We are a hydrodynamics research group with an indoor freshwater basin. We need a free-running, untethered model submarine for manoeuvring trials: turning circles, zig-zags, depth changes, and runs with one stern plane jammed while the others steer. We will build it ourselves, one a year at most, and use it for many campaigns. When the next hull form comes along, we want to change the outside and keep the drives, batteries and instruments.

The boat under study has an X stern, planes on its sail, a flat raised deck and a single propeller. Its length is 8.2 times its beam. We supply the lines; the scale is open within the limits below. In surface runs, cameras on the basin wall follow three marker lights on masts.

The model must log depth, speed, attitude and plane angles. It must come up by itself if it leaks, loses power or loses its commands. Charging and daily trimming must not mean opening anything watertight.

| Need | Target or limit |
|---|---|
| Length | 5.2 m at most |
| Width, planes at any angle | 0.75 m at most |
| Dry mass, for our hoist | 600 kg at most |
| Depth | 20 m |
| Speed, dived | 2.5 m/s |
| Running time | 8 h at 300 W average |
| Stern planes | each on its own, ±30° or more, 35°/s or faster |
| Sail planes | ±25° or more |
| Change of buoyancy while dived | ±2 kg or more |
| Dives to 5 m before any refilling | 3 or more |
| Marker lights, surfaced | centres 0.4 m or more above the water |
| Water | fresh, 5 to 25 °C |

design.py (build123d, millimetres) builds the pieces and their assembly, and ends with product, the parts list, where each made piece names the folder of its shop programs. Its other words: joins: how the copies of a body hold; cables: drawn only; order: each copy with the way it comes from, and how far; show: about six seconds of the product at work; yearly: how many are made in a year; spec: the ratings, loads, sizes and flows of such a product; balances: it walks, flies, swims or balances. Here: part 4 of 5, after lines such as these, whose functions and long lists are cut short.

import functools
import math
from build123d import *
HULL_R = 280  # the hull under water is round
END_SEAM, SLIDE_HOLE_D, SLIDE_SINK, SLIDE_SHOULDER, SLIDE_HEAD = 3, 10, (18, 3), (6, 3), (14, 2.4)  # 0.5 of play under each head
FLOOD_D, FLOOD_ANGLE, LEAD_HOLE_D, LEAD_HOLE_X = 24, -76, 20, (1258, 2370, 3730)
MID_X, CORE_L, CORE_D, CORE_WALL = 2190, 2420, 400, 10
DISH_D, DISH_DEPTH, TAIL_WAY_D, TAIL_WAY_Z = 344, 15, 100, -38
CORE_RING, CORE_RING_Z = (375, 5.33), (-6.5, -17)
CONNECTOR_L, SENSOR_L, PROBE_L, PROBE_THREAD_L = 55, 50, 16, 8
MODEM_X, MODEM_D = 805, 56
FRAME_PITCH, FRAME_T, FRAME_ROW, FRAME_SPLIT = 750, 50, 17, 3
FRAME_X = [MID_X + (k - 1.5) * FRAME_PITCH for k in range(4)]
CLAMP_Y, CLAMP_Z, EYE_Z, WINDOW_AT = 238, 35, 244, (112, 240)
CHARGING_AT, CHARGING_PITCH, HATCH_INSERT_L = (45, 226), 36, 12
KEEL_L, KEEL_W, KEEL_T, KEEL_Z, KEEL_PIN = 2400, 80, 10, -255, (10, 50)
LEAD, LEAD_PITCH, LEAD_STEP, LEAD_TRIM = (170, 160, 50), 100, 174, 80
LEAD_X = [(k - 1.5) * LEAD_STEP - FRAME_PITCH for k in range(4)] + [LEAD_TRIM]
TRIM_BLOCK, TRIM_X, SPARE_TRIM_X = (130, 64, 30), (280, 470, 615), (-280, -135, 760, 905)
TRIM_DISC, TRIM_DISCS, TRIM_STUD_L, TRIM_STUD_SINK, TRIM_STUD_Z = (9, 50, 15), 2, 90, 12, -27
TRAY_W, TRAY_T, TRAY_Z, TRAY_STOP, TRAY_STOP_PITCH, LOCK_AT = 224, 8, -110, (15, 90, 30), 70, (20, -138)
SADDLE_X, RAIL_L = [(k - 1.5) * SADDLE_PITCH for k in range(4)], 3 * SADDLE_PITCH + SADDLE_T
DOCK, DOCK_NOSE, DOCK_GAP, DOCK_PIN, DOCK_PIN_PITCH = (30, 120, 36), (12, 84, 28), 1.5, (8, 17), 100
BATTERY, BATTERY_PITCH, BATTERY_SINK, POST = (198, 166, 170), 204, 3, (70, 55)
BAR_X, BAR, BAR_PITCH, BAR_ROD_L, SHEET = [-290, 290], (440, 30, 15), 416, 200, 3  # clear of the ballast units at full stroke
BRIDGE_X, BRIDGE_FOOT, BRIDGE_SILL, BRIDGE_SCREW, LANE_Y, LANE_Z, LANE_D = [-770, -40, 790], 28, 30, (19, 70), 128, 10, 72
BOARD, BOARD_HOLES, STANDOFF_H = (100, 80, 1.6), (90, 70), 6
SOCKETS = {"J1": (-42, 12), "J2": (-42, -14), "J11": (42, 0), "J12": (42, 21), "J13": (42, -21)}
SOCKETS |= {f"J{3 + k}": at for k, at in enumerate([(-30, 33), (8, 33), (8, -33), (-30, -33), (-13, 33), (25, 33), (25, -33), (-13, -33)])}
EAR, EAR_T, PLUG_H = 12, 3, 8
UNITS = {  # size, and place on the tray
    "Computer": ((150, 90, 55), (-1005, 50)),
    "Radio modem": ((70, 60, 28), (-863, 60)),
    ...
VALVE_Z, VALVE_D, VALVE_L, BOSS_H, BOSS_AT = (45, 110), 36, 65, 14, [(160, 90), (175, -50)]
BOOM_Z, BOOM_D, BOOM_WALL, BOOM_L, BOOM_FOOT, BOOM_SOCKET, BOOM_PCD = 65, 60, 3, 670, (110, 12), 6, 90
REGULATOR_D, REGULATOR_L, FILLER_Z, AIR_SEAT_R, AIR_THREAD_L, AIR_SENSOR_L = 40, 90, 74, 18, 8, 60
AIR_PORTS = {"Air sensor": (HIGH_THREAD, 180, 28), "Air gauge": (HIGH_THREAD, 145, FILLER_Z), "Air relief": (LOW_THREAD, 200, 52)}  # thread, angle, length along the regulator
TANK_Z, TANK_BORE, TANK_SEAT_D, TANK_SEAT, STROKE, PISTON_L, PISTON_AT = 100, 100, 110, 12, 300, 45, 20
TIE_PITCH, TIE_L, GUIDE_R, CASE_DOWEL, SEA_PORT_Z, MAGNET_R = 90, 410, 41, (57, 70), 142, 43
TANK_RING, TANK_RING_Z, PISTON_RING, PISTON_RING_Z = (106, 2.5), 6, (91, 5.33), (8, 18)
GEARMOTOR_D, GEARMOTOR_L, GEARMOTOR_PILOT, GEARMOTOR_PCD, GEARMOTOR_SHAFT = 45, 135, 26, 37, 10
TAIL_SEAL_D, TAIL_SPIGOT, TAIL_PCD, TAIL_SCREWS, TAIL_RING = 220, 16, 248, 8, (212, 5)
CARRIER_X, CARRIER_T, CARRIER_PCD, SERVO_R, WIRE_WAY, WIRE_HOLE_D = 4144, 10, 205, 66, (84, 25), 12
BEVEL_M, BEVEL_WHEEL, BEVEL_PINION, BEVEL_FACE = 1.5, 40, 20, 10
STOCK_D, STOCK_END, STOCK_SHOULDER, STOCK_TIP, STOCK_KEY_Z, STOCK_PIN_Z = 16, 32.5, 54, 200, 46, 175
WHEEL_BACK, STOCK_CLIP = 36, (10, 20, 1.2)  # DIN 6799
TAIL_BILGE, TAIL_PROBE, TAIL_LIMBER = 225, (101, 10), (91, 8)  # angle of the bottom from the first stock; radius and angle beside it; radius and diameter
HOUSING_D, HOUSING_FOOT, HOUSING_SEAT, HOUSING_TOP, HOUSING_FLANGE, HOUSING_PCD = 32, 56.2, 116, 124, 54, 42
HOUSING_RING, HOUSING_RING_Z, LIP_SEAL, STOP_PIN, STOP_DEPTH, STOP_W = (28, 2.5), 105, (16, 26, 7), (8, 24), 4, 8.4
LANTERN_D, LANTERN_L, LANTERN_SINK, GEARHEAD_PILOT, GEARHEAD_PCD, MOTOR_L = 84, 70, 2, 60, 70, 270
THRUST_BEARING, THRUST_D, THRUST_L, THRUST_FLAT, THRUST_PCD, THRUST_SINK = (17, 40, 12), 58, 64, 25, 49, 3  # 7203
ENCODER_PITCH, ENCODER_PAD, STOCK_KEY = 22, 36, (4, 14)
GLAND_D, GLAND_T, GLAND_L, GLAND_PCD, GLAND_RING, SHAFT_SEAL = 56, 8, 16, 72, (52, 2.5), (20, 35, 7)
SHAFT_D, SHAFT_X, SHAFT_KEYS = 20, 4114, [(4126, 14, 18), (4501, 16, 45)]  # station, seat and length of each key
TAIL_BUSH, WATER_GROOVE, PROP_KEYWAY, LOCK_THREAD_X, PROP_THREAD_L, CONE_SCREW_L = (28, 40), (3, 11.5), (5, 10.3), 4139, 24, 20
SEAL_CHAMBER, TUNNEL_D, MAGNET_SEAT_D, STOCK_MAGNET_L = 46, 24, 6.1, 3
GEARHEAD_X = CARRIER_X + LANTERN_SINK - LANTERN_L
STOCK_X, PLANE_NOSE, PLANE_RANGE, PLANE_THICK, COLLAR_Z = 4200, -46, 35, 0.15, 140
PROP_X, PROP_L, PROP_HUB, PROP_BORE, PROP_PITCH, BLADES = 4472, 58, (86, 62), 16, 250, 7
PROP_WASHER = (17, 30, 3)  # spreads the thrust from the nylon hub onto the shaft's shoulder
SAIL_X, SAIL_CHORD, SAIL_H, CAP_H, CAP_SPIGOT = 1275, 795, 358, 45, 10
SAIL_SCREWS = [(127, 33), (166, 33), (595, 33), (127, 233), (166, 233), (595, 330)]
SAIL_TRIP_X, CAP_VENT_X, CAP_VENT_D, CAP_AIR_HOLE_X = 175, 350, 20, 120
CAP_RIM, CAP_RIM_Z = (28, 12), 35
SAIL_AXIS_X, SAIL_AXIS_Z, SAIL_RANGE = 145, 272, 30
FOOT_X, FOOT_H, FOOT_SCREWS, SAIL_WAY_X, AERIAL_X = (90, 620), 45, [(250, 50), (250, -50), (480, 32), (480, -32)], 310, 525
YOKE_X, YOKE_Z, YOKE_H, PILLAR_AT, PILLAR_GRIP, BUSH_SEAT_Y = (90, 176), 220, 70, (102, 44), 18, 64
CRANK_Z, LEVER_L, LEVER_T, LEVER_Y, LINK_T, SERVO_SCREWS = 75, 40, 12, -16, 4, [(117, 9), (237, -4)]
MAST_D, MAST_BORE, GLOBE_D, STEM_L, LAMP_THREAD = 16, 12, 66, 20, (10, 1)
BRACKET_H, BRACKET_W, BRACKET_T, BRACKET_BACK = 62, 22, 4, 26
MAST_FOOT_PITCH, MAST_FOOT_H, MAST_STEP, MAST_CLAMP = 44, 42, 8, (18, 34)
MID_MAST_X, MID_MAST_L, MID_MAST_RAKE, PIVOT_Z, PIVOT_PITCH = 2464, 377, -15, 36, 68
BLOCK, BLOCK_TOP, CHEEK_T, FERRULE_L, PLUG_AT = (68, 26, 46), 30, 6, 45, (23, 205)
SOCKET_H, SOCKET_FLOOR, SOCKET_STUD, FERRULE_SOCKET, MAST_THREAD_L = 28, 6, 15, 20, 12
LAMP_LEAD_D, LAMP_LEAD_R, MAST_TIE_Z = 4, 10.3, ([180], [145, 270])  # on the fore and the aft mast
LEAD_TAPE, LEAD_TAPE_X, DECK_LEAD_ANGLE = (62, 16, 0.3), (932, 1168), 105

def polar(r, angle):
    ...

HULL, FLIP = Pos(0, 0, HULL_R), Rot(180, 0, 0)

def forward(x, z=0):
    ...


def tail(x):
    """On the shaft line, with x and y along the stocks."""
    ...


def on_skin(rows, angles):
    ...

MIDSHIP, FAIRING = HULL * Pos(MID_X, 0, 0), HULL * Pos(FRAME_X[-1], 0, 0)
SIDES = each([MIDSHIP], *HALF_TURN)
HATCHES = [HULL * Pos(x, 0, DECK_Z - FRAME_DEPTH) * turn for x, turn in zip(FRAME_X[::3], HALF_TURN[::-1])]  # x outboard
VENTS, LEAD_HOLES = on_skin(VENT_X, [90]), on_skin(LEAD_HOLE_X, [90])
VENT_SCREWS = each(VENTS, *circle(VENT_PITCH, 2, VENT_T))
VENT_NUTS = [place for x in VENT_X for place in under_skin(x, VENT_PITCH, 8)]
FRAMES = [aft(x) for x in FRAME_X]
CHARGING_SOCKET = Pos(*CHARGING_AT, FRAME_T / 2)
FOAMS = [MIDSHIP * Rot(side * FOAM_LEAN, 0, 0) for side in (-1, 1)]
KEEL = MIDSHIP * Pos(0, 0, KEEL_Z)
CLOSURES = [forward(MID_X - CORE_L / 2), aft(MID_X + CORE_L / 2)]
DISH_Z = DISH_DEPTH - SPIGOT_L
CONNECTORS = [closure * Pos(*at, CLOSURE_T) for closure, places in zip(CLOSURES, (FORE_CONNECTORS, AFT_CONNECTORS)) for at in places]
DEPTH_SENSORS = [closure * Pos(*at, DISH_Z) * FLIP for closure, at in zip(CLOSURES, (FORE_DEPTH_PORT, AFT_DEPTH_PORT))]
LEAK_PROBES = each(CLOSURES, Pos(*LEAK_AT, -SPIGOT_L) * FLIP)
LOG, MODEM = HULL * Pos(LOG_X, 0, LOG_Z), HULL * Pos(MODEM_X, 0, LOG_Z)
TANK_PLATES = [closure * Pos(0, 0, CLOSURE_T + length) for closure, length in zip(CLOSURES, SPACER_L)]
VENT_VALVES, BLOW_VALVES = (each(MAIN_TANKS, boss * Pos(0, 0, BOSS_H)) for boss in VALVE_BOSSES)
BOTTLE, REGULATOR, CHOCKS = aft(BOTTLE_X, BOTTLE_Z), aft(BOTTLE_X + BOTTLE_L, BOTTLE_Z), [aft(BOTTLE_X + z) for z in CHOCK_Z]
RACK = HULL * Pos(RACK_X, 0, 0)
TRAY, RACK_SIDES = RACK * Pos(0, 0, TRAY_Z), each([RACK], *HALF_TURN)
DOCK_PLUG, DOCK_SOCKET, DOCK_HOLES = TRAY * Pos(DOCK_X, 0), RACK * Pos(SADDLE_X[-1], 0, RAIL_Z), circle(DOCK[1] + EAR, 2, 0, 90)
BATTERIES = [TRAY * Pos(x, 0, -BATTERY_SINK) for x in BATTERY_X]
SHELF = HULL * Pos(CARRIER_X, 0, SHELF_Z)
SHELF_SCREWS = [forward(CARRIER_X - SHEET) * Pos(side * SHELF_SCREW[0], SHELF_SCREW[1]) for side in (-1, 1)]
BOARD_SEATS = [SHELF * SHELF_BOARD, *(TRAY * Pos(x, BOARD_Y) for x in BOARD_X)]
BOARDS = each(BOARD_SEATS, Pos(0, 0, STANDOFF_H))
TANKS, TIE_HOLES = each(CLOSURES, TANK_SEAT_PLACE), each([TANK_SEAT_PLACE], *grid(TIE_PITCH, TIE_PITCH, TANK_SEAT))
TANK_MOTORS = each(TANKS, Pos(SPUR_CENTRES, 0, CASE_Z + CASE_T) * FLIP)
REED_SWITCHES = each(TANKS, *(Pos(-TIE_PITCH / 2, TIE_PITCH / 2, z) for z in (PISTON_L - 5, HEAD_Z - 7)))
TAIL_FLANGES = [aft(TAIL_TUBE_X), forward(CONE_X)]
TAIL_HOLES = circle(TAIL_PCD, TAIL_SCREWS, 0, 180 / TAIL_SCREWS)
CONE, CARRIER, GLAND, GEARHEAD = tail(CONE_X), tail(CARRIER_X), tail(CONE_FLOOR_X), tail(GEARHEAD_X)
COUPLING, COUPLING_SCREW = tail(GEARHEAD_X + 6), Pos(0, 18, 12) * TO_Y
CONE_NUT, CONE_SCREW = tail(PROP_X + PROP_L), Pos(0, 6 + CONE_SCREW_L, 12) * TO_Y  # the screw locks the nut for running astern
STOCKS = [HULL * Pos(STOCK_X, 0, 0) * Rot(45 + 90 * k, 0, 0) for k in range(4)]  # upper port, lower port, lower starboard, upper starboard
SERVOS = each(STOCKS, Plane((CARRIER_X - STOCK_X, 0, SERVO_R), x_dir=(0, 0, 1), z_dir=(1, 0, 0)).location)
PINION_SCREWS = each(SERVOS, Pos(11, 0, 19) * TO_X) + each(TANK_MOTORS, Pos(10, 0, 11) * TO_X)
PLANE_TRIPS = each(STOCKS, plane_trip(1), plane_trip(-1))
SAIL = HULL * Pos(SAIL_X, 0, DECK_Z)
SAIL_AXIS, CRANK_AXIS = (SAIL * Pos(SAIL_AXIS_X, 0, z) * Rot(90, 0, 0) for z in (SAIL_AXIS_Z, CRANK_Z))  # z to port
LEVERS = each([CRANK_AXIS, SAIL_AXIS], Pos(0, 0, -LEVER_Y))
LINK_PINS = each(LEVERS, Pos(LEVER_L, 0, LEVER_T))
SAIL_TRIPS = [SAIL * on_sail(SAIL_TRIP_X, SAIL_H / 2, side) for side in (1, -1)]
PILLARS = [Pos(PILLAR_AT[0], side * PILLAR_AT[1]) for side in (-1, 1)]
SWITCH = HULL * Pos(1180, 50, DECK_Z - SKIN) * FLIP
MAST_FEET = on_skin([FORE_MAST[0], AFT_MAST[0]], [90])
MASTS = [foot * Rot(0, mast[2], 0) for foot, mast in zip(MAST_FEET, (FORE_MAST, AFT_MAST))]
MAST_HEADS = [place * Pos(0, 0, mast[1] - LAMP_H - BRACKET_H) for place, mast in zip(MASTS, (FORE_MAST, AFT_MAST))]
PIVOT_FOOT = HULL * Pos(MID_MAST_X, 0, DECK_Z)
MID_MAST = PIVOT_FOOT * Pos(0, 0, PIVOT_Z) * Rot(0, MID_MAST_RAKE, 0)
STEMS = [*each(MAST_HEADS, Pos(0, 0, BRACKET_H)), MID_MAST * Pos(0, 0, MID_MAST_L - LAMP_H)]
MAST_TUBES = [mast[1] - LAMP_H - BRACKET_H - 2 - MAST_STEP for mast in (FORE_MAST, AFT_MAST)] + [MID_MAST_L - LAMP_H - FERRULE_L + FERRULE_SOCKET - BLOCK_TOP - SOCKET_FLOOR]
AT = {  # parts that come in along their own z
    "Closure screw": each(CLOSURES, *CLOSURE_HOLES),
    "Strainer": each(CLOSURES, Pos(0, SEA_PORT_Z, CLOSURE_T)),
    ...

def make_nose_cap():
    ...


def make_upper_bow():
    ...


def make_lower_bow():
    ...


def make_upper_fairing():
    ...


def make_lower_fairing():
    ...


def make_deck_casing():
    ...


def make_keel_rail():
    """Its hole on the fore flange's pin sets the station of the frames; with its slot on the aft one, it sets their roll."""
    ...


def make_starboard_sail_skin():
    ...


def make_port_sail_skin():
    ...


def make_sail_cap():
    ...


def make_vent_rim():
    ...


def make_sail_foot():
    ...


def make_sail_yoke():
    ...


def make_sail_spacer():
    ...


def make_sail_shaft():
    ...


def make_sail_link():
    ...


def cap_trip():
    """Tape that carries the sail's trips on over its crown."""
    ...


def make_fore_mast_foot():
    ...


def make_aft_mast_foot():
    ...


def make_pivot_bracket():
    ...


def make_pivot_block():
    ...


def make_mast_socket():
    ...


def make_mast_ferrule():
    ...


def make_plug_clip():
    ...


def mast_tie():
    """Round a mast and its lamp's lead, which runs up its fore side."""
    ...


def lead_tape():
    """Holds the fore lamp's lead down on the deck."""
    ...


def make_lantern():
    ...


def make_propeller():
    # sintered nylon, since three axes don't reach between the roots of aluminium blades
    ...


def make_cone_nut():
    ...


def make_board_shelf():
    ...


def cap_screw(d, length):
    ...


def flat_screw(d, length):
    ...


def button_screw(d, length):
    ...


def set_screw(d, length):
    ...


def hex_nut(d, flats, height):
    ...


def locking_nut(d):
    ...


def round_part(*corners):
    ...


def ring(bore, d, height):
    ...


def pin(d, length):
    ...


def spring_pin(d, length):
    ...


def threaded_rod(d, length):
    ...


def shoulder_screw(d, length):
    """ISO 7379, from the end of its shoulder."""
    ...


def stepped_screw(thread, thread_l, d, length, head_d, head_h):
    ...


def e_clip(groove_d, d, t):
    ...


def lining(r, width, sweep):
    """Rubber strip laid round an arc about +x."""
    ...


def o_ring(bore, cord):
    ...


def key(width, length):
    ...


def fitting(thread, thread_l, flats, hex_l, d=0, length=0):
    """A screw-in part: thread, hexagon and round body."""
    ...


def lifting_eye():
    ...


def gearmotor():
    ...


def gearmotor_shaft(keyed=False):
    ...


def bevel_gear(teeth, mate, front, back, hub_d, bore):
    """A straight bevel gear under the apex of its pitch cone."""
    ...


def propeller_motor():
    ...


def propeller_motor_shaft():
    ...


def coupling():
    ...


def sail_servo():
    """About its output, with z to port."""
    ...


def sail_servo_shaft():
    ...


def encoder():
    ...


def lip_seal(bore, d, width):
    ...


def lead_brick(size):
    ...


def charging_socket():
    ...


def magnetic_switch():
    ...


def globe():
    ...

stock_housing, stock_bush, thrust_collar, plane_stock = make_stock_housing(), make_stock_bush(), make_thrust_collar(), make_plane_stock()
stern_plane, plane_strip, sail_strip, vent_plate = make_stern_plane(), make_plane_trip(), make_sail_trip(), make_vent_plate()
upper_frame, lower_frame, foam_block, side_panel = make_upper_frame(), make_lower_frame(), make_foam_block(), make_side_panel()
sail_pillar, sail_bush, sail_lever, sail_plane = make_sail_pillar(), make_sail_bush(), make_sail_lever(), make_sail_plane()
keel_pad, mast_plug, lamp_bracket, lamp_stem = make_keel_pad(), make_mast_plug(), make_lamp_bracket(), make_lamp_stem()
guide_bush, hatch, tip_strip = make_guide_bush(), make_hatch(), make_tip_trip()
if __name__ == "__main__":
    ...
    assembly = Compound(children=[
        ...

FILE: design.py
        AT["Propeller key"][0] * key(5, SHAFT_KEYS[1][2]),  # Propeller key-1
        GEARHEAD * make_lantern(),  # Lantern-1
        GEARHEAD * propeller_motor(),  # Propeller motor-1
        GEARHEAD * propeller_motor_shaft(),  # Propeller motor shaft-1
        COUPLING * coupling(),  # Coupling-1
        COUPLING * COUPLING_SCREW * set_screw(5, 8),  # Coupling screw-1
        *[place * cap_screw(6, 90) for place in AT["Lantern screw"]],  # Lantern screw
        tail(PROP_X) * make_propeller(),  # Propeller-1
        tail(PROP_X) * ring(*PROP_WASHER),  # Propeller washer-1
        CONE_NUT * make_cone_nut(),  # Cone nut-1
        CONE_NUT * CONE_SCREW * set_screw(5, CONE_SCREW_L),  # Cone screw-1
        *[place * stock_housing for place in STOCKS],  # Stock housing
        *[place * Pos(0, 0, HOUSING_RING_Z) * o_ring(*HOUSING_RING) for place in STOCKS],  # Housing O-ring
        *[place * stock_bush for place in AT["Stock bush"]],  # Stock bush
        *[place * Pos(0, 0, HOUSING_TOP - LIP_SEAL[2]) * lip_seal(*LIP_SEAL) for place in STOCKS],  # Lip seal
        *[place * flat_screw(4, 16) for place in AT["Housing screw"]],  # Housing screw
        *[place * plane_stock for place in STOCKS],  # Plane stock
        *[place * key(*STOCK_KEY) for place in AT["Stock key"]],  # Stock key
        *[place * Pos(0, 0, STOCK_END) * ring(0, 6, STOCK_MAGNET_L) for place in STOCKS],  # Stock magnet
        *[place * Pos(0, 0, SERVO_R) * bevel_gear(BEVEL_WHEEL, BEVEL_PINION, STOCK_SHOULDER - SERVO_R, WHEEL_BACK - SERVO_R, 30, 12) for place in STOCKS],  # Bevel wheel
        *[place * set_screw(5, 8) for place in AT["Wheel screw"]],  # Wheel screw
        *[place * Pos(0, 0, WHEEL_BACK - STOCK_CLIP[2]) * e_clip(*STOCK_CLIP) for place in STOCKS],  # Stock clip
        *[place * Pos(0, 0, HOUSING_TOP) * thrust_collar for place in STOCKS],  # Thrust collar
        *[place * stern_plane for place in STOCKS],  # Stern plane
        *[place * spring_pin(5, 28) for place in AT["Plane pin"]],  # Plane pin
        *[place * pin(*STOP_PIN) for place in AT["Stop pin"]],  # Stop pin
        *[place * plane_strip for place in PLANE_TRIPS],  # Plane trip
        *[place * tip_strip for place in AT["Tip trip"]],  # Tip trip
        *[place * gearmotor() for place in SERVOS],  # Plane motor
        *[place * gearmotor_shaft(keyed=True) for place in SERVOS],  # Plane motor shaft
        *[place * Pos(0, 0, STOCK_X - CARRIER_X) * bevel_gear(BEVEL_PINION, BEVEL_WHEEL, -22, -42, 22, GEARMOTOR_SHAFT) for place in SERVOS],  # Bevel pinion
        *[place * set_screw(4, 6) for place in PINION_SCREWS],  # Pinion screw
        *[place * cap_screw(4, 16) for place in AT["Motor screw"]],  # Motor screw
        *[place * Pos(0, 0, THRUST_FLAT) * encoder() for place in STOCKS],  # Stock encoder
        *[place * cap_screw(3, 8) for place in AT["Encoder screw"]],  # Encoder screw
        SHELF * make_board_shelf(),  # Board shelf-1
        BOARD_SEATS[0] * Pos(0, 0, -SHEET) * round_part((0, 0), (16, 0), (13.4, -5), (0, -5)),  # Shelf buffer-1
        *[place * cap_screw(5, 12) for place in SHELF_SCREWS],  # Shelf screw
        *[place * upper_frame for place in FRAMES],  # Upper frame
        *[place * lower_frame for place in FRAMES],  # Lower frame
        *[place * Rot(0, 0, angle) * lining(CORE_D / 2, FRAME_T, 176) for angle in (90, -90) for place in FRAMES],  # Frame liner
        *[place * cap_screw(8, 50) for place in AT["Frame screw"]],  # Frame screw
        *[place * lifting_eye() for place in AT["Lifting eye"]],  # Lifting eye
        FRAMES[0] * CHARGING_SOCKET * charging_socket(),  # Charging socket-1
        *[place * cap_screw(4, 10) for place in AT["Socket screw"]],  # Socket screw
        *[place * threaded_rod(8, TRIM_STUD_L) for place in AT["Trim stud"]],  # Trim stud
        *[place * ring(*TRIM_DISC) for place in AT["Trim disc"]],  # Trim disc
        *[place * round_part((8, 0), (16, 0), (16, 10.4), (32, 10.4), (32, 18.4), (8, 18.4)) for place in AT["Trim nut"]],  # Trim nut
        *[place * pin(*KEEL_PIN) for place in AT["Keel pin"]],  # Keel pin
        KEEL * make_keel_rail(),  # Keel rail-1
        *[KEEL * Pos(x, 0) * lead_brick(LEAD) for x in LEAD_X],  # Trim weight
        *[KEEL * Pos(x, 0) * lead_brick(TRIM_BLOCK) for x in TRIM_X],  # Trim block
        *[place * keel_pad for place in FRAMES],  # Keel pad
        *[place * flat_screw(8, 25) for place in AT["Keel screw"]],  # Keel screw
        *[place * foam_block for place in FOAMS],  # Foam block
        *[place * side_panel for place in SIDES],  # Side panel
        MIDSHIP * make_deck_casing(),  # Deck casing-1
        forward(0) * make_nose_cap(),  # Nose cap-1
        HULL * make_upper_bow(),  # Upper bow-1
        HULL * make_lower_bow(),  # Lower bow-1
        FAIRING * make_upper_fairing(),  # Upper fairing-1
        FAIRING * make_lower_fairing(),  # Lower fairing-1
        *[place * flat_screw(5, 16) for place in AT["Cladding screw"]],  # Cladding screw
        *[place * stepped_screw(5, 9, *SLIDE_SHOULDER, *SLIDE_HEAD) for place in AT["Sliding screw"]],  # Sliding screw
        *[place * hatch for place in HATCHES],  # Hatch
        *[place * ring(5, 8, -HATCH_INSERT_L) for place in AT["Hatch insert"]],  # Hatch insert
        *[place * flat_screw(5, 16) for place in AT["Hatch screw"]],  # Hatch screw
        *[place * vent_plate for place in VENTS],  # Vent plate
        *[place * cap_screw(4, 20) for place in VENT_SCREWS],  # Vent screw
        *[place * locking_nut(4) for place in VENT_NUTS],  # Vent nut
        SWITCH * magnetic_switch(),  # Magnetic switch-1
        SAIL * make_sail_foot(),  # Sail foot-1
        *[place * ring(8.4, 24, 2) for place in AT["Sail washer"]],  # Sail washer
        *[place * cap_screw(8, 30) for place in AT["Sail bolt"]],  # Sail bolt
        *[SAIL * place * Pos(0, 0, FOOT_H) * sail_pillar for place in PILLARS],  # Sail pillar
        *[place * cap_screw(6, 30) for place in AT["Pillar screw"]],  # Pillar screw
        SAIL * Pos(0, 0, YOKE_Z) * make_sail_yoke(),  # Sail yoke-1
        *[place * sail_bush for place in AT["Sail bush"]],  # Sail bush
        SAIL_AXIS * make_sail_shaft(),  # Sail shaft-1
        CRANK_AXIS * sail_servo(),  # Sail servo-1
        CRANK_AXIS * sail_servo_shaft(),  # Sail servo shaft-1
        *[place * cap_screw(5, 16) for place in AT["Servo screw"]],  # Servo screw
        *[place * sail_lever for place in LEVERS],  # Sail lever
        *[place * spring_pin(4, 24) for place in AT["Sail pin"]],  # Sail pin
        *[place * ring(6.1, 12, 1.5) for place in LINK_PINS],  # Link washer
        LINK_PINS[0] * Pos(0, 0, 1.7) * make_sail_link(),  # Sail link-1
        *[place * shoulder_screw(6, 6) for place in LINK_PINS],  # Link screw
        SAIL * Pos(AERIAL_X, 0, FOOT_H) * fitting(6, 12, 14, 20, 8, 290),  # Aerial-1
        SAIL * make_starboard_sail_skin(),  # Starboard sail skin-1
        SAIL * make_port_sail_skin(),  # Port sail skin-1
        SAIL * Pos(0, 0, SAIL_SCREWS[-1][1]) * make_sail_spacer(),  # Sail spacer-1
        *[place * flat_screw(4, 16) for place in AT["Sail screw"]],  # Sail screw
        SAIL * Pos(0, 0, SAIL_H) * make_sail_cap(),  # Sail cap-1
        SAIL * Pos(CAP_VENT_X, 0, SAIL_H + CAP_RIM_Z) * make_vent_rim(),  # Vent rim-1
        *[place * sail_strip for place in SAIL_TRIPS],  # Sail trip
        SAIL * Pos(0, 0, SAIL_H) * cap_trip(),  # Cap trip-1
        *[place * sail_plane for place in AT["Sail plane"]],  # Sail plane
        MAST_FEET[0] * make_fore_mast_foot(),  # Fore mast foot-1
        MAST_FEET[1] * make_aft_mast_foot(),  # Aft mast foot-1
        *[place * round_part((6, 0), (7, 0), (7, -10), (6, -10)) for place in AT["Foot insert"]],  # Foot insert
        *[place * cap_screw(6, 20) for place in AT["Foot screw"]],  # Foot screw
        *[place * cap_screw(4, 22) for place in AT["Clamp screw"]],  # Clamp screw
        *[place * locking_nut(4) for place in AT["Clamp nut"]],  # Clamp nut
        MASTS[0] * Pos(0, 0, MAST_STEP) * ring(MAST_BORE, MAST_D, MAST_TUBES[0]),  # Fore mast-1
        MASTS[1] * Pos(0, 0, MAST_STEP) * ring(MAST_BORE, MAST_D, MAST_TUBES[1]),  # Aft mast-1
        *[place * mast_plug for place in MAST_HEADS],  # Mast plug
        *[mast * Pos(0, 0, z) * mast_tie() for mast, heights in zip(MASTS, MAST_TIE_Z) for z in heights],  # Mast tie
        *[place * lead_tape() for place in AT["Lead tape"]],  # Lead tape
        MAST_HEADS[0] * lamp_bracket,  # Fore lamp bracket-1
        MAST_HEADS[1] * lamp_bracket,  # Aft lamp bracket-1
        *[place * button_screw(5, 12) for place in AT["Bracket screw"]],  # Bracket screw
        *[place * lamp_stem for place in STEMS],  # Lamp stem
        *[place * hex_nut(10, 16, 5) for place in AT["Stem nut"]],  # Stem nut
        *[place * Pos(0, 0, STEM_L) * globe() for place in STEMS],  # Marker globe
        PIVOT_FOOT * make_pivot_bracket(),  # Pivot bracket-1
        *[place * ring(5.3, 15, 1) for place in AT["Pivot washer"]],  # Pivot washer
        *[place * button_screw(5, 16) for place in AT["Pivot screw"]],  # Pivot screw
        MID_MAST * make_pivot_block(),  # Pivot block-1
        AT["Pivot bolt"][0] * cap_screw(8, 50),  # Pivot bolt-1
        AT["Pivot nut"][0] * locking_nut(8),  # Pivot nut-1
        MID_MAST * Pos(0, 0, BLOCK_TOP) * make_mast_socket(),  # Mast socket-1
        MID_MAST * Pos(0, 0, BLOCK_TOP + SOCKET_FLOOR) * ring(MAST_BORE, MAST_D, MAST_TUBES[2]),  # Middle mast-1
        STEMS[2] * make_mast_ferrule(),  # Mast ferrule-1
        MID_MAST * Pos(0, 0, PLUG_AT[1]) * make_plug_clip(),  # Plug clip-1
        MID_MAST * Pos(PLUG_AT[0], 0, PLUG_AT[1]) * round_part((0, -22), (11, -22), (14, -4), (24, -4, 2), (24, 40, 3), (0, 40)),  # Mast connector-1
    ])


# ======== harness
def spot(place, *at):
    return (place * Pos(*at or (0, 0, 0))).position


def axis(place, *way):
    return [round(v, 5) for v in spot(place, *way or (0, 0, 1)) - place.position]


def path(place, *points):
    return [spot(place, *point) for point in points]


def cable(d, points, colour="black"):
    """A lead along corner points, bent at four diameters."""
    ways = [(b - a).normalized() for a, b in zip(points, points[1:])]
    through = [(points[0], ways[0])]
    for corner, before, after in zip(points[1:], ways, ways[1:]):
        reach = max(4 * d * math.tan(math.radians(before.get_angle(after)) / 2), 2)
        through += [(corner - before * reach, before), (corner + after * reach, after)]
    through.append((points[-1], ways[-1]))
    return {"d": d, "finish": f"{colour} rubber", "through": [["hull", [round(v, 2) for v in at], [round(v, 4) for v in way]] for at, way in through]}


def unit_socket(name, along=0):
    (_, _, height), (x, y) = UNITS[name]
    return spot(TRAY, x + along, y, height + PLUG_H), Vector(0, 0, 1)


def board_socket(board, name):
    return spot(BOARDS[board], *SOCKETS[name], BOARD[2]), Vector(0, 0, 1)


def end_socket(place, z):
    return spot(place, 0, 0, z), Vector(axis(place, 0, 0, math.copysign(1, z)))


def post(number, side):
    return spot(BATTERIES[number], side * POST[0], POST[1] + 9, BATTERY[2] + 6), Vector(0, 1, 0)


def to_lane(socket, y, z, d, heading):
    """From a socket, or from the end of a lead's first points, to a lane beside the batteries, which it joins heading fore (-1) or aft (1)."""
    start, way, *before = socket
    if way.Z > 0.9:
        turn = Vector(start.X, start.Y, z + HULL_R)
    else:
        turn = start + way * (abs(y - start.Y) if abs(way.Y) > 0.9 else 5 * d)
    if abs(turn.Z - HULL_R - TANK_Z) < 6:  # from a tank motor
        return [start, turn, Vector(turn.X, y, turn.Z), Vector(turn.X, y, z + HULL_R)]
    aside = math.hypot(y - turn.Y, z + HULL_R - turn.Z)
    ahead = 0 if aside > 8.2 * d else heading * 9 * d
    return [*before, start, turn, Vector(turn.X + ahead, y, z + HULL_R)]


def lane_places(side):
    step = 9
    places = [(i * step, j * step) for i in range(-3, 4) for j in range(-3, 4) if math.hypot(i, j) * step < LANE_D / 2 - 5]
    return [(side * (LANE_Y + y), LANE_Z + z) for y, z in sorted(places, key=lambda p: math.hypot(*p))]


def lane(side, runs, colour):
    """Leads that share the eyes of the cable bridges on one side."""
    leads = []
    for (y, z), (d, a, b) in zip(lane_places(side), runs):
        heading = math.copysign(1, b[0].X - a[0].X)
        leads.append(cable(d, to_lane(a, y, z, d, heading) + to_lane(b, y, z, d, -heading)[::-1], colour))
    return leads


def hop(d, a, b, rise, colour="red"):
    """A short lead between neighbouring sockets that face the same way."""
    level = max(a[0].dot(a[1]), b[0].dot(a[1])) + rise
    return cable(d, [a[0], *(s[0] + a[1] * (level - s[0].dot(a[1])) for s in (a, b)), b[0]], colour)


def dock_plug(y):
    return spot(DOCK_PLUG, 0, y, DOCK[2]), Vector(0, 0, 1)


def from_dock(y, z):
    """Up from the fixed half of the dock."""
    return path(RACK, (SADDLE_X[-1], y, TRAY_Z + DOCK[2]), (SADDLE_X[-1], y, z))


def into_dock(y, z):
    """Into the back of the fixed half of the dock."""
    return path(RACK, (RAIL_L / 2 + 17, y, z), (RAIL_L / 2, y, z))


def to_tail(y, z, *ends):
    return [*from_dock(y, TAIL_WAY_Z + z), spot(HULL, 3480, y, TAIL_WAY_Z + z), *ends]


def onto_tail_board(name, ahead):
    x, y = SOCKETS[name]
    return path(BOARDS[0], (x + ahead, y, 19), (x, y, 19), (x, y, BOARD[2]))


def round_motor(start, name):
    """From behind a plane motor, round the propeller motor, to a socket on the side of the tail board."""
    x, y = SOCKETS[name]
    here = start - HULL.position
    side, r = math.copysign(1, y), math.hypot(here.Y, here.Z)
    angle, socket_x = math.degrees(math.atan2(here.Z, side * here.Y)), spot(BOARDS[0], x, y, 0).X
    first, steps = min(here.X - 20, 3990), max(math.ceil(abs(angle - 35) / 35), 1)
    bends = [(first + (socket_x - first) * k / steps, *polar(r + (86 - r) * k / steps, angle + (35 - angle) * k / steps)) for k in range(steps + 1)]
    return [start, *path(HULL, *((x, side * y, z) for x, y, z in bends)), *path(BOARDS[0], (x, y + side * 19, 13), (x, y, 13), (x, y, BOARD[2]))]


def window(x, side, out=0, up=0):
    """In line with the upper frames' windows."""
    return spot(HULL, x, side * (WINDOW_AT[0] + out), WINDOW_AT[1] + up)


def to_deck(number, x, *place):
    """From a connector in the fore closure, over the flange and aft through the frames' windows, clear of the hatch."""
    start, way = end_socket(CONNECTORS[number], CONNECTOR_L)
    turn, mouth = start + way * 35, window(FRAME_X[0] - 65, *place)
    past_boom = [spot(HULL, turn.X, mouth.Y / 2, BOOM_Z - BOOM_D / 2)] * (abs(start.Y) < BOOM_D / 2)
    return [start, turn, *past_boom, Vector(turn.X, mouth.Y / 2, mouth.Z), mouth, window(x, *place)]

def over_tank(number, aside):
    """From a connector up between its closure and the main tank, on the port side."""
    start, way = end_socket(CONNECTORS[number], CONNECTOR_L)
    x = spot(TANK_PLATES[way.X > 0], 0, 0, -17).X
    top = spot(HULL, x, -55 - aside, 240)
    if way.X < 0:
        return [start, Vector(x, start.Y, start.Z), top]
    turn = start + way * 20
    return [start, turn, *path(HULL, (turn.X, -75 - aside, -160), (x, -75 - aside, -160), (x, -145 - aside, -50), (x, -145 - aside, 50)), top]


def into_valve(valve, side, z):
    """To a valve from port (-1) or starboard (1)."""
    return [spot(valve, 0, 0, z) + Vector(0, side * y, 0) for y in (60, VALVE_D / 2)]


def up_mast(number, low):
    head = MAST_HEADS[number]
    return [spot(MASTS[number], -LAMP_LEAD_R, 0, low), *path(head, (-LAMP_LEAD_R, 0, -70), (-15, 0, -25), (-15, 0, 14), (0, 0, 40), (0, 0, BRACKET_H + STEM_L + 12))]


def inboard(number):
    return end_socket(CONNECTORS[number], -25)


def tank_socket(number, along=0):
    return end_socket(TANK_MOTORS[number] * Pos(0, along), -GEARMOTOR_L - 5)


def from_probe(number):
    start = spot(LEAK_PROBES[number], 0, 0, PROBE_L / 2)
    return [start + Vector(0, 0, z) for z in (5, 20)]


def reed_socket(number):
    return spot(REED_SWITCHES[number], -9.9, 0, 0), Vector(axis(REED_SWITCHES[number], -1, 0, 0))


def tray_leads():
    dish_x = spot(CLOSURES[0], 0, 0, DISH_Z - 6).X
    fore_probe = (spot(HULL, dish_x, -70, -90), Vector(0, 0, 1), *from_probe(0), spot(HULL, dish_x, -40, -150))
    power = [
        (7, post(0, -1), unit_socket("Propeller drive", -60)),
        (7, post(3, 1), unit_socket("Fuse", -18)),
        (8, unit_socket("Propeller drive", -30), dock_plug(24)),
        (4, unit_socket("Converter 24V", -30), dock_plug(12)),
        (4, unit_socket("Converter 24V", -45), board_socket(2, "J1")),
        (4, unit_socket("Converter 24V", -15), board_socket(1, "J1")),
        (4, unit_socket("Backup battery"), board_socket(2, "J3")),
        (3, board_socket(2, "J5"), unit_socket("Contactor", -6)),
        (4, unit_socket("Converter 12V", 18), unit_socket("Computer", 62)),
        (3, unit_socket("Converter 5V", 18), unit_socket("Inertial unit", 10)),
        (3, unit_socket("Converter 5V", 6), unit_socket("Radio modem", 22)),
        (4, board_socket(1, "J3"), tank_socket(0)),
        (4, inboard(1), board_socket(2, "J6")),
        (4, inboard(2), board_socket(2, "J6")),
        (4, inboard(6), unit_socket("Fuse", -8)),
        (3, board_socket(1, "J8"), dock_plug(44)),
        (3, dock_plug(34), unit_socket("Computer", 50)),
        (3, dock_plug(54), board_socket(2, "J8")),
        (3, inboard(4), unit_socket("Radio modem", -22)),
        (4, inboard(6), post(0, -1)),
        (3, board_socket(1, "J7"), tank_socket(0, 5)),
    ]
    signal = [
        (5, unit_socket("Propeller drive", -15), dock_plug(-24)),
        (4, board_socket(2, "J11"), dock_plug(-12)),
        (4, unit_socket("Computer", 38), unit_socket("Propeller drive", 0)),
        (4, unit_socket("Computer", 26), unit_socket("Inertial unit", -10)),
        (4, board_socket(1, "J5"), dock_plug(-42)),
        (3, board_socket(1, "J10"), reed_socket(0)),
        (3, board_socket(1, "J10"), reed_socket(1)),
        (4, inboard(0), board_socket(1, "J11")),
        (4, inboard(3), board_socket(2, "J10")),
        (4, dock_plug(-34), board_socket(2, "J6")),
        (3, fore_probe, board_socket(2, "J9")),
        (3, inboard(5), unit_socket("Computer", -30)),
        (3, end_socket(DEPTH_SENSORS[0], SENSOR_L), unit_socket("Computer", -18)),
        (3, board_socket(1, "J9"), dock_plug(-48)),
        (3, inboard(3), unit_socket("Converter 24V", 0)),
        (4, inboard(7), board_socket(2, "J12")),
        (4, dock_plug(-54), board_socket(2, "J4")),
        (3, dock_plug(-4), board_socket(2, "J7")),
        (3, inboard(8), unit_socket("Computer", -42)),
        (3, inboard(9), board_socket(2, "J13")),
    ]
    return lane(1, power, "red") + lane(-1, signal, "grey") + [
        *(hop(7, post(k, 1), post(k + 1, -1), 32) for k in range(3)),
        hop(7, unit_socket("Fuse", 18), unit_socket("Contactor", -18), 30),
        hop(7, unit_socket("Contactor", 20), unit_socket("Propeller drive", -45), 30),
        hop(4, unit_socket("Fuse", 8), unit_socket("Converter 24V", -60), 20),
        hop(4, unit_socket("Propeller drive", 20), unit_socket("Converter 24V", 20), 20, "black"),
        hop(3, unit_socket("Converter 24V", 35), unit_socket("Converter 12V", -18), 26),
        hop(3, unit_socket("Converter 24V", 50), unit_socket("Converter 5V", -18), 16),
        hop(3, unit_socket("Fuse"), unit_socket("Backup charger", 18), 60),
        hop(3, unit_socket("Backup charger", -18), unit_socket("Backup battery", 30), 16),
        hop(3, unit_socket("Computer", -60), board_socket(1, "J2"), 16, "grey"),
        hop(3, unit_socket("Computer", 2), board_socket(2, "J2"), 16, "grey"),
        hop(3, unit_socket("Computer", 14), unit_socket("Radio modem"), 22, "grey"),
    ]


def stern_leads():
    """What stays in the hull when the tray is drawn."""
    motor_x = GEARHEAD_X - MOTOR_L - PLUG_H
    sensor, reeds = end_socket(DEPTH_SENSORS[1], SENSOR_L)[0], [reed_socket(number)[0] for number in (2, 3)]
    probe = [spot(CARRIER, *polar(TAIL_PROBE[0] - inward, TAIL_BILGE + TAIL_PROBE[1]), -PROBE_L / 2) for inward in (5, 20)]
    beside = Vector(0, 40, 0)
    leads = [
        cable(8, to_tail(24, 22, *path(HULL, (motor_x - 80, 18, 0), (motor_x, 18, 0))), "red"),
        cable(5, to_tail(-24, 22, *path(HULL, (motor_x - 80, -18, 0), (motor_x, -18, 0))), "grey"),
        cable(4, to_tail(12, 34, *onto_tail_board("J1", -90)), "red"),
        cable(4, to_tail(-12, 34, *onto_tail_board("J2", -90)), "grey"),
        cable(3, from_dock(34, -40) + [sensor - Vector(18, 0, 0), sensor], "grey"),
        cable(3, from_dock(50, 0) + [reeds[0] + beside, reeds[0]], "grey"),
        cable(3, from_dock(44, 0) + [reeds[0] + beside - Vector(10, 0, 0), reeds[1] + beside, reeds[1]], "grey"),
        cable(3, from_probe(1) + into_dock(0, -105), "grey"),
        cable(3, probe + into_dock(probe[1].Y, probe[1].Z - HULL_R), "grey"),
    ]
    for start, way in map(inboard, (10, 11)):
        leads.append(cable(4, [start, start + way * 17, *into_dock(start.Y, -105)], "red"))
    for d, y, (end, way), colour in ((4, -42, tank_socket(1), "red"), (3, -48, tank_socket(1, 5), "grey")):
        start, turn = from_dock(y, 0), end + way * 25
        leads.append(cable(d, [*start, Vector(start[0].X, y - 50, end.Z), Vector(turn.X, y - 50, end.Z), turn, end], colour))
    for k, (servo, stock) in enumerate(zip(SERVOS, STOCKS)):
        motor_socket, encoder_socket = (("J5", "J9"), ("J6", "J10"), ("J3", "J7"), ("J4", "J8"))[k]
        z, y = polar(*WIRE_WAY)
        leads.append(cable(2.5, round_motor(spot(servo, 0, 0, -GEARMOTOR_L - 5), motor_socket), "red"))
        way = path(stock, (0, 10, THRUST_FLAT + 5), (-6, 24, THRUST_FLAT + 5), (-28, 33, 40), (-32, y, z))
        leads.append(cable(2.5, way + round_motor(spot(stock, -190, y, z), encoder_socket), "grey"))
    return leads


def wet_leads():
    way_x, (fore_hole, mid_hole, aft_hole) = SAIL_X + SAIL_WAY_X, LEAD_HOLE_X
    taped = [(x, DECK_LEAD_ANGLE) for x in (LEAD_TAPE_X[1] + 44, 1050, 970, LEAD_TAPE_X[0] - 42)]
    on_deck = [spot(place, 0, 0, 2.4) for x, angle in ((fore_hole - 4, 90), *taped, (810, 90)) for place in on_skin([x], [angle])]
    air_sensor = spot(AT["Air sensor"][0], 0, 0, AIR_SENSOR_L)
    loop = path(PIVOT_FOOT, (-94, 0, 34), (-60, -38, 40), (-20, -44, 4), (58, -40, 4), (60, 8, 42))
    log_start, modem_start = (end_socket(CONNECTORS[number], CONNECTOR_L)[0] for number in (5, 8))
    leads = [
        cable(6, to_deck(0, way_x - 10, -1, 0, -8) + path(SAIL, (SAIL_WAY_X - 10, 9, -70), (SAIL_WAY_X - 10, 9, CRANK_Z), (SAIL_AXIS_X + 84 + PLUG_H, 9, CRANK_Z))),
        cable(4, to_deck(4, way_x + 10, 1, 8, 8) + path(SAIL, (SAIL_WAY_X + 10, 0, -70), (SAIL_WAY_X + 10, 0, FOOT_H + 12), (AERIAL_X - 8, 0, FOOT_H + 12))),
        cable(4, to_deck(3, SWITCH.position.X, 1, -8, 8) + path(SWITCH, (0, 0, 65), (0, 0, 12))),
        cable(6, to_deck(6, FRAME_X[0] + 80, 1, -8, -8) + path(FRAMES[0] * CHARGING_SOCKET, (0, 6, 55), (0, 6, 23))),
        cable(4, to_deck(9, air_sensor.X, -1, 8, -8) + [air_sensor]),
        cable(5, [log_start, log_start - Vector(30, 0, 0), *path(LOG, (0, 0, 60), (0, 0, 0))]),
        cable(5, [modem_start, Vector(MODEM_X, 0, modem_start.Z), MODEM.position]),
        cable(4, to_deck(1, fore_hole + 60, -1, -8, 8) + path(HULL, (fore_hole + 60, 0, 264)) + on_deck + path(MASTS[0], (36, 0, 44), (4, -13, 56), (-8, -8, 130)) + up_mast(0, 170)),
        cable(4, to_deck(2, mid_hole, -1, 8, 8) + path(HULL, (mid_hole, 0, 260)) + loop + path(MID_MAST, (38, 0, 52), (11, 0, 95), (11, 0, 140), (PLUG_AT[0], 0, 165), (PLUG_AT[0], 0, PLUG_AT[1] - 22))),
        cable(4, path(MID_MAST, (PLUG_AT[0], 0, PLUG_AT[1] + 40), (PLUG_AT[0], 0, 262), (15, 0, 285), (15, 0, MID_MAST_L - math.sqrt(GLOBE_D**2 / 4 - 15**2)))),
        cable(4, over_tank(10, 10) + path(HULL, (aft_hole - 110, -70, 205)) + path(LEAD_HOLES[2], (-36, 0, -40), (40, 0, 38)) + up_mast(1, 135)),
    ]
    for connector, vent, blow, port, x in zip((7, 11), VENT_VALVES, BLOW_VALVES, (25, 50), (FRAME_X[0] - 65, FRAME_X[-1] + 65)):
        leads += [cable(4, over_tank(connector, aside) + into_valve(valve, -1, 50)) for aside, valve in ((0, vent), (5, blow))]
        outlet = spot(REGULATOR, REGULATOR_D / 2, 0, port)
        leads.append(cable(6, [outlet, window(outlet.X, 1, 8, -8), window(x, 1, 8, -8), *into_valve(blow, 1, 25)], "blue"))  # air hose
    return leads


# ======== order of assembly
FORE, AFT, ABOVE, BELOW, PORT, STARBOARD = [-1, 0, 0], [1, 0, 0], [0, 0, 1], [0, 0, -1], [0, -1, 0], [0, 1, 0]


def copies(name, *numbers):
    return [f"{name}-{n}" for n in numbers]


def numbered(number, *names):
    return [f"{name}-{number}" for name in names]


def put(names, way=None, travel=60):
    return {"put": [names] if isinstance(names, str) else names} | ({"from": way, "travel": travel} if way else {})


def fit(name, first=1, count=None, travel=40):
    """Copies that come in along their own axes."""
    ways = {}
    for n in range(first, first + count if count else len(AT[name]) + 1):
        ways.setdefault(tuple(axis(AT[name][n - 1])), []).append(f"{name}-{n}")
    return [put(names, list(way), travel) for way, names in ways.items()]


def flange_screws(n):
    """The screws of a tail flange come in from the side, then along the tube."""
    steps = []
    for k, hole in enumerate(TAIL_HOLES, TAIL_SCREWS * (n - 1) + 1):
        steps.append({"put": [f"Tail screw-{k}"], "path": [axis(TAIL_FLANGES[n - 1], 0, 0, 45), axis(TAIL_FLANGES[n - 1], *(hole.position * 2))]})
    return steps


def stretch(*names):
    return {"put": list(names), "in_place": "opened"}


def group(name, *steps):
    return {"group": name, "steps": list(steps)}


def closure_steps(n):
    """A closure with its ballast unit, sensors and connectors."""
    inward, outward = axis(TANKS[n - 1]), axis(CLOSURES[n - 1])
    return [
        group(f"cylinder {n}", put(f"Tank cylinder-{n}"), stretch(f"Tank O-ring-{n}")),
        group(f"piston {n}", put(f"Piston-{n}"), stretch(*copies("Piston O-ring", 2 * n - 1, 2 * n), f"Wear band-{n}"), put(numbered(n, "Piston magnet", "Lead screw") + copies("Guide rod", 2 * n - 1, 2 * n), inward)),
        group(f"tank head {n}", put(f"Tank head-{n}"), *fit("Guide bush", 2 * n - 1, 2)),
        group(f"nut wheel {n}", put(f"Nut wheel-{n}"), put(f"Lead nut-{n}", outward),
              put(numbered(2 * n - 1, "Tank bearing outer", "Tank bearing inner"), outward), put(numbered(2 * n, "Tank bearing outer", "Tank bearing inner"), inward)),
        group(f"tank motor {n}", put(numbered(n, "Tank motor", "Tank motor shaft")), put(f"Tank pinion-{n}", outward), *fit("Pinion screw", 4 + n, 1)),
        group(f"gear case {n}", put(f"Gear case-{n}"), put(f"@tank motor {n}", inward), *fit("Motor screw", 13 + 4 * n, 4)),
        group(f"closure {n}", put(("Fore closure-1", "Aft closure-1")[n - 1]), stretch(*copies("Closure O-ring", 2 * n - 1, 2 * n)), put(numbered(n, "Depth sensor", "Leak probe"), inward),
              put([*copies("Connector", *range(1, 11)), "Test plug-1", "Relief valve-1"] if n == 1 else copies("Connector", 11, 12), outward), put(numbered(n, "Anode", "Strainer"), outward),
              put(f"@cylinder {n}", inward), put(f"@piston {n}", inward, 350), *fit("Tie rod", 4 * n - 3, 4),
              put(f"Reed switch-{2 * n - 1}", inward, 420), put(f"Reed switch-{2 * n}", inward, 150), put(f"@tank head {n}", inward, 120),
              put(copies("Case dowel", 2 * n - 1, 2 * n), inward), put(f"@nut wheel {n}", inward, 100), put(f"@gear case {n}", inward, 100), *fit("Tie nut", 4 * n - 3, 4)),
    ]


def stock_groups(n):
    out, back = axis(STOCKS[n - 1]), axis(STOCKS[n - 1], 0, 0, -1)
    return [
        group(f"housing {n}", put(f"Stock housing-{n}"), *fit("Stock bush", 2 * n - 1, 2), put(f"Lip seal-{n}", out), stretch(f"Housing O-ring-{n}")),
        group(f"stock {n}", put(f"Plane stock-{n}"), *fit("Stock key", n, 1), put(f"Stock magnet-{n}", back)),
        group(f"plane {n}", put(f"Stern plane-{n}"), *fit("Stop pin", n, 1, 80), *fit("Plane trip", 2 * n - 1, 2), *fit("Tip trip", n, 1)),
    ]


def stock_steps(n):
    out = axis(STOCKS[n - 1])
    wheel = {"put": [f"Bevel wheel-{n}"], "path": [axis(STOCKS[n - 1], 0, 0, -30), [-160, 0, 0]]}
    return [put(f"@housing {n}", out, 100), *fit("Housing screw", 3 * n - 2, 3), put(f"@stock {n}", out, 120), wheel, put(f"Stock clip-{n}", FORE, 120), *fit("Wheel screw", n, 1)]


def tail_steps():
    return [
        *(step for n in FOUR for step in stock_groups(n)),
        group("gland", put("Gland-1"), stretch("Gland O-ring-1"), put("Shaft seal-1", AFT), put("Shaft seal-2", AFT)),
        group("shaft", put("Propeller shaft-1"), *(put(numbered(n, "Thrust bearing outer", "Thrust bearing inner"), FORE, 80) for n in (2, 1)), put("Lock nut-1", FORE),
              *fit("Coupling key"), put("Thrust housing-1", AFT, 420), *(put(f"Stock encoder-{n}", axis(STOCKS[n - 1])) for n in FOUR), *fit("Encoder screw")),
        group("motor", put(["Propeller motor-1", "Propeller motor shaft-1"]), put("Coupling-1", AFT), *fit("Coupling screw"), put("Lantern-1", AFT, 90)),
        group("shelf", put("Board shelf-1"), put("Shelf buffer-1", BELOW), *fit("Standoff", 1, 4), put("Plane board-1", ABOVE), *fit("Board screw", 1, 4)),
        group("carrier", put("Carrier-1"), put([*copies("Carrier grommet", *FOUR), "Leak probe-3"], FORE, 20), *(put(numbered(n, "Plane motor", "Plane motor shaft"), FORE) for n in FOUR), *fit("Motor screw", 1, 16),
              put(copies("Bevel pinion", *FOUR), AFT), *fit("Pinion screw", 1, 4), put("@shaft", AFT, 80), *fit("Thrust screw"),
              put("@motor", FORE, 170), *fit("Lantern screw", travel=110), put("@shelf", ABOVE), *fit("Shelf screw")),
        group("tail tube", put("Tail tube-1"), stretch(*copies("Tail O-ring", 1, 2))),
        group("tail", put("Tail cone-1"), put("Tail bush-1", AFT), put("@gland", FORE, 200), *fit("Gland screw"), put("Carrier dowel-1", FORE),
              *(step for n in FOUR for step in stock_steps(n)), put("@carrier", FORE, 470), *fit("Carrier screw"), put("@tail tube", FORE, 340), *flange_screws(2)),
    ]


def core_steps():
    return [
        *closure_steps(1), *closure_steps(2), *tail_steps(),
        *(group(f"saddle {n}", put(f"Saddle-{n}"), put(copies("Saddle pad", 2 * n - 1, 2 * n), BELOW)) for n in FOUR),
        *(group(f"rail {n}", put(f"Tray rail-{n}"), put(f"Glide tape-{n}", way)) for n, way in ((1, PORT), (2, STARBOARD))),
        group("rails", put("@rail 1"), *(put(f"@saddle {n}", BELOW) for n in FOUR), put("@rail 2", ABOVE), *fit("Wide washer", 1, 8), *fit("Rail screw"),
              put("Dock socket-1", ABOVE), *fit("Dock screw", 3)),
        group("tray", put("Tray-1"), put(copies("Battery liner", *FOUR), ABOVE), put(copies("Battery", *FOUR), ABOVE), *fit("Bar rod", travel=200), put(copies("Battery bar", 1, 2), ABOVE), *fit("Bar nut"),
              put(numbered(1, *UNITS) + copies("Cable bridge", 1, 2, 3), ABOVE, 200), *fit("Unit screw"), stretch(*copies("Bridge grommet", *range(1, 7))), *fit("Standoff", 5),
              put(["Ballast board-1", "Safety board-1"], ABOVE), *fit("Board screw", 5), put("Dock plug-1", ABOVE), *fit("Dock screw", 1, 2), put("Tray stop-1", BELOW), *fit("Tray stop screw")),
        group("log", put("Log bracket-1"), put(["Doppler log-1", "Acoustic modem-1"], BELOW), *fit("Log screw")),
        put("Core tube-1"), put("Core flange-1", FORE), put("Core flange-2", AFT), *fit("Keel pin"), *fit("Trim stud"),
        {"put": ["@rails"], "path": [[0, 0, 70], [-CORE_L, 0, 0]]}, *fit("Fore rack screw"), *fit("Aft rack screw"),
        put("@tray", FORE, CORE_L), *fit("Tray screw"), put("@closure 2", AFT, 560), *fit("Closure screw", 13, 12), put("@tail", AFT), *flange_screws(1),
        put("@closure 1", FORE, 560), *fit("Closure screw", 1, 12), put("@log", FORE), *fit("Log bracket screw"),
    ]


def main_tank_steps(n, end):
    return [
        group(f"main tank {n}", put(f"Main tank-{n}"), *fit("Tank boss", 8 * n - 7, 8), *fit("Valve boss", 2 * n - 1, 2), *fit("Vent valve", n, 1), *fit("Blow valve", n, 1),
              put(f"Tank plate-{n}", axis(TANKS[n - 1])), *fit("Boss screw", 4 * n - 3, 4)),
        *fit(f"{end} spacer"), *fit("Plate stud", 2 * n - 1, 2), put(f"@main tank {n}", ABOVE, 520), *fit("Plate screw", 2 * n - 1, 2),
    ]


def frame_steps():
    """The lower frames go up as one with the keel, onto its pins; the upper ones then clamp them."""
    return [
        *(group(f"lower frame {n}", put(f"Lower frame-{n}"), put(f"Frame liner-{n + 4}", ABOVE, 220)) for n in FOUR),
        *(group(f"upper frame {n}", put(f"Upper frame-{n}"), put(f"Frame liner-{n}", BELOW, 220)) for n in FOUR),
        group("keel", put("Keel rail-1"), put(copies("Keel pad", *FOUR), BELOW), put(copies("Trim weight", *range(1, len(LEAD_X) + 1)) + copies("Trim block", 1, 2, 3), ABOVE),
              *(put(f"@lower frame {n}", ABOVE) for n in FOUR), *fit("Keel screw")),
        group("bottle", put("Air bottle-1"), put("Regulator-1", AFT), *(step for name in AIR_PORTS for step in fit(name))),
        group("boom", put("Boom foot-1"), put("Boom-1", FORE)),
        put("@keel", BELOW, 280), *(put(f"@upper frame {n}", ABOVE, 320) for n in FOUR), *fit("Frame screw", travel=70), *fit("Lifting eye"), *fit("Hatch insert"),
        put("Charging socket-1", AFT), *fit("Socket screw"), *fit("Foam block", travel=200),
        put(copies("Bottle chock", 1, 2), ABOVE), put("@bottle", ABOVE, 120), stretch(*copies("Bottle band", 1, 2)),
        put("@boom", FORE), *fit("Boom screw"), *main_tank_steps(1, "Fore"), *main_tank_steps(2, "Aft"),
        put("Fore steady-1", FORE), put("Aft steady-1", ABOVE, 160), put("Aft steady-2", BELOW, 160), *fit("Wide washer", 15), *fit("Steady screw"),
    ]


def sail_steps():
    return [
        group("yoke", put("Sail yoke-1"), *fit("Sail bush")),
        group("sail", put("Sail foot-1"), put(["Sail servo-1", "Sail servo shaft-1"], ABOVE), *fit("Servo screw"), put("Sail lever-1", PORT), *fit("Sail pin", 1, 1),
              put(["Aerial-1", *copies("Sail pillar", 1, 2)], ABOVE), *fit("Wide washer", 9, 2), *fit("Pillar screw", 1, 2, 70),
              put("@yoke", ABOVE), *fit("Pillar screw", 3, 2, 100),
              put("Sail lever-2", ABOVE), put("Sail shaft-1", PORT, 240), *fit("Sail pin", 2, 1), put(copies("Link washer", 1, 2), PORT, 8), put("Sail link-1", AFT), *fit("Link screw"),
              put("Starboard sail skin-1", STARBOARD, 170), put("Sail spacer-1", PORT), *fit("Sail screw", 1, 6), put("Port sail skin-1", PORT, 170), *fit("Sail screw", 7),
              put("Sail cap-1", ABOVE), put(["Cap trip-1", "Vent rim-1"], ABOVE), *fit("Sail trip"), *fit("Sail plane", travel=80), *fit("Sail pin", 3)),
    ]


def vent_steps(n):
    return [put(f"Vent plate-{n}", axis(VENTS[n - 1])), *fit("Vent screw", 2 * n - 1, 2), *fit("Vent nut", 2 * n - 1, 2)]


def mast_steps(n, end):
    up = axis(MASTS[n - 1])
    return [
        group(f"foot {n}", put(f"{end} mast foot-1"), *fit("Foot insert", 2 * n - 1, 2)),
        group(f"mast {n}", put(f"{end} mast-1"), put(f"Mast plug-{n}", up), put(f"{end} lamp bracket-1", up), *fit("Bracket screw", n, 1, 20),
              put(f"Lamp stem-{n}", up), *fit("Stem nut", n, 1, 15), put(f"Marker globe-{n}", up)),
    ]


def cladding_steps():
    up = axis(MID_MAST)
    return [
        *sail_steps(), *mast_steps(1, "Fore"), *mast_steps(2, "Aft"),
        group("mast 3", put("Pivot block-1"), put("Mast socket-1", up), put("Middle mast-1", up), put("Plug clip-1", up, 120), put("Mast connector-1", up),
              put("Mast ferrule-1", up), put("Lamp stem-3", up), put("Marker globe-3", up)),
        group("bow", put("Upper bow-1"), *vent_steps(1), put("@foot 1", axis(MAST_FEET[0])), *fit("Wide washer", 11, 2), *fit("Foot screw", 1, 2), put("Lower bow-1", BELOW), put("Nose cap-1", FORE)),
        group("fairing", put("Upper fairing-1"), *vent_steps(3), put("@foot 2", axis(MAST_FEET[1])), *fit("Wide washer", 13, 2), *fit("Foot screw", 3)),
        group("casing", put("Deck casing-1"), *vent_steps(2), put("Magnetic switch-1", BELOW), put("Pivot bracket-1", ABOVE), *fit("Pivot washer"), *fit("Pivot screw"),
              put("@sail", ABOVE), *fit("Sail washer"), *fit("Sail bolt")),
        put("Side panel-1", STARBOARD, 320), put("Side panel-2", PORT, 320), put("@bow", FORE, 760), put("Lower fairing-1", BELOW, 320), put("@fairing", ABOVE, 340),
        put("@casing", ABOVE, 120), *fit("Cladding screw"), *fit("Sliding screw"),
        *(put(copies("Trim disc", n, n + TRIM_DISCS), ABOVE, 100) for n in range(1, TRIM_DISCS + 1)), *fit("Trim nut", travel=70), put(copies("Hatch", 1, 2), ABOVE), *fit("Hatch screw"),
        *(step for n in FOUR for step in (put(f"Thrust collar-{n}", axis(STOCKS[n - 1]), 100), put(f"@plane {n}", axis(STOCKS[n - 1]), 120))), *fit("Plane pin"),
        put("Propeller washer-1", AFT, 100), *fit("Propeller key"), put("Propeller-1", AFT, 100), put("Cone nut-1", AFT), *fit("Cone screw"),
        put("@mast 1", axis(MASTS[0])), put("@mast 2", axis(MASTS[1])), *fit("Clamp screw"), *fit("Clamp nut"), put("@mast 3", ABOVE), *fit("Pivot bolt", travel=70), *fit("Pivot nut"),
        {"put": copies("Mast tie", 1, 2, 3), "in_place": "tied"}, *fit("Lead tape"),
    ]


# ======== pieces
FOUR = (1, 2, 3, 4)
YELLOW, ALUMINIUM, SHEET_METAL, STAINLESS, ACETAL, BRONZE = "#e6c62a paint", "aluminium 6061-T6", "aluminium 5052-H32", "stainless steel 316", "acetal (POM)", "phosphor bronze"
MADE = {
    ("ABS", YELLOW): ["Nose cap", "Upper bow", "Lower bow", "Upper fairing", "Lower fairing", "Deck casing", "Side panel", "Starboard sail skin", "Port sail skin", "Sail cap", "Vent rim", "Hatch"],
    ("HDPE", "black plastic"): ["Main tank"],
    ("ABS", "black plastic"): ["Bottle chock"],
    (ALUMINIUM, YELLOW): ["Tail cone", "Stern plane", "Sail plane"],
    (ALUMINIUM, "aluminium"): [
        "Core tube", "Core flange", "Fore closure", "Aft closure", "Saddle", "Tray", "Tank cylinder", "Tank head", "Gear case", "Tail tube", "Tray rail", "Lantern",
        "Thrust housing", "Cone nut", "Upper frame", "Lower frame", "Sail pillar", "Sail yoke", "Mast plug", "Pivot bracket", "Mast socket", "Mast ferrule", "Battery bar", "Piston",
        "Tray stop", "Gland", "Stock housing", "Boom", "Boom foot"],
    (ALUMINIUM, "black anodised aluminium"): ["Pivot block", "Lamp stem"],
    (SHEET_METAL, "aluminium"): ["Cable bridge", "Log bracket", "Board shelf", "Tank plate"],
    (STAINLESS, "stainless steel"): ["Vent plate", "Keel rail", "Guide rod", "Tank pinion", "Carrier", "Propeller shaft", "Plane stock", "Sail shaft", "Sail lever"],
    (BRONZE, "bronze"): ["Nut wheel", "Sail link"],
    (ACETAL, "white plastic"): ["Fore steady", "Aft steady", "Tail bush", "Stock bush", "Thrust collar", "Sail bush", "Sail foot", "Sail spacer", "Guide bush"],
    ("PA12", "black plastic"): ["Fore mast foot", "Aft mast foot", "Plug clip", "Keel pad"],
    ("PA12", "light grey plastic"): ["Propeller"],
    ("PET", "#3a3420 plastic"): ["Sail trip", "Plane trip", "Tip trip"],
    ("foam", "#e9a8b8 plastic"): ["Foam block"],  # rigid closed-cell PVC of 150 kg/m3, which bears 20 bar
    ("FR4", "green plastic"): ["Plane board", "Ballast board", "Safety board"],
}
STANDARD = {  # screws in tapped metal are set with medium thread lock, which the joins don't list
    "ISO4762 M8x30": ["Closure screw", "Tail screw", "Sail bolt"], "ISO4762 M8x50": ["Frame screw", "Pivot bolt"], "ISO4762 M8x20": ["Plate screw"], "ISO4762 M6x90": ["Lantern screw"],
    "ISO4762 M6x30": ["Rail screw", "Pillar screw", "Tray screw"], "ISO4762 M6x25": ["Boom screw"], "ISO4762 M6x20": ["Carrier screw", "Foot screw", "Steady screw"], "ISO4762 M6x16": ["Boss screw"],
    "ISO4762 M5x16": ["Gland screw", "Servo screw", "Tray stop screw"], "ISO4762 M5x12": ["Log bracket screw", "Shelf screw"], "ISO4762 M4x22": ["Clamp screw"], "ISO4762 M4x20": ["Vent screw"],
    "ISO4762 M4x16": ["Motor screw", "Thrust screw"], "ISO4762 M4x10": ["Log screw", "Unit screw", "Dock screw", "Socket screw"], "ISO4762 M3x8": ["Encoder screw"], "ISO4762 M3x6": ["Board screw"],
    "ISO10642 M8x25": ["Keel screw"], "ISO10642 M5x16": ["Cladding screw", "Hatch screw"], "ISO10642 M4x16": ["Housing screw", "Sail screw"],
    "ISO7380 M5x16": ["Pivot screw"], "ISO7380 M5x12": ["Bracket screw"],
    "ISO4026 M5x20": ["Cone screw"], "ISO4026 M5x8": ["Wheel screw", "Coupling screw"], "ISO4026 M4x6": ["Pinion screw"], f"ROD M6x{TIE_L}": ["Tie rod"], f"ROD M6x{BAR_ROD_L}": ["Bar rod"],
    "ISO7040 M8": ["Pivot nut"], "ISO7040 M6": ["Tie nut", "Bar nut"], "ISO10511 M4": ["Vent nut", "Clamp nut"], "ISO4035 M10x1": ["Stem nut"],
    "ISO2338 4x18": ["Case dowel", "Carrier dowel"], "ISO2338 8x24": ["Stop pin"], "ISO7089 M16": ["Propeller washer"],
    "ISO2338 10x50": ["Keel pin"], "DIN6799 10": ["Stock clip"], f"ROD M8x{TRIM_STUD_L}": ["Trim stud"], "DIN466 M8": ["Trim nut"],
}
O_RINGS = {"Closure": CORE_RING, "Tank": TANK_RING, "Piston": PISTON_RING, "Tail": TAIL_RING, "Gland": GLAND_RING, "Housing": HOUSING_RING}


def male(d, pitch, length):
    return [{"male": True, "d": d, "pitch": pitch, "from": [0, 0, 0], "to": [0, 0, -length]}]


def female(d, pitch, depth, places):
    return [{"male": False, "d": d, "pitch": pitch, "from": list(place.position), "to": list(spot(place, 0, 0, -depth))} for place in places]


def bought(name, finish, grams, threads=None, material=None):
    return {"bought": name, "finish": finish, "grams": grams} | ({"threads": threads} if threads else {}) | ({"material": material} if material else {})
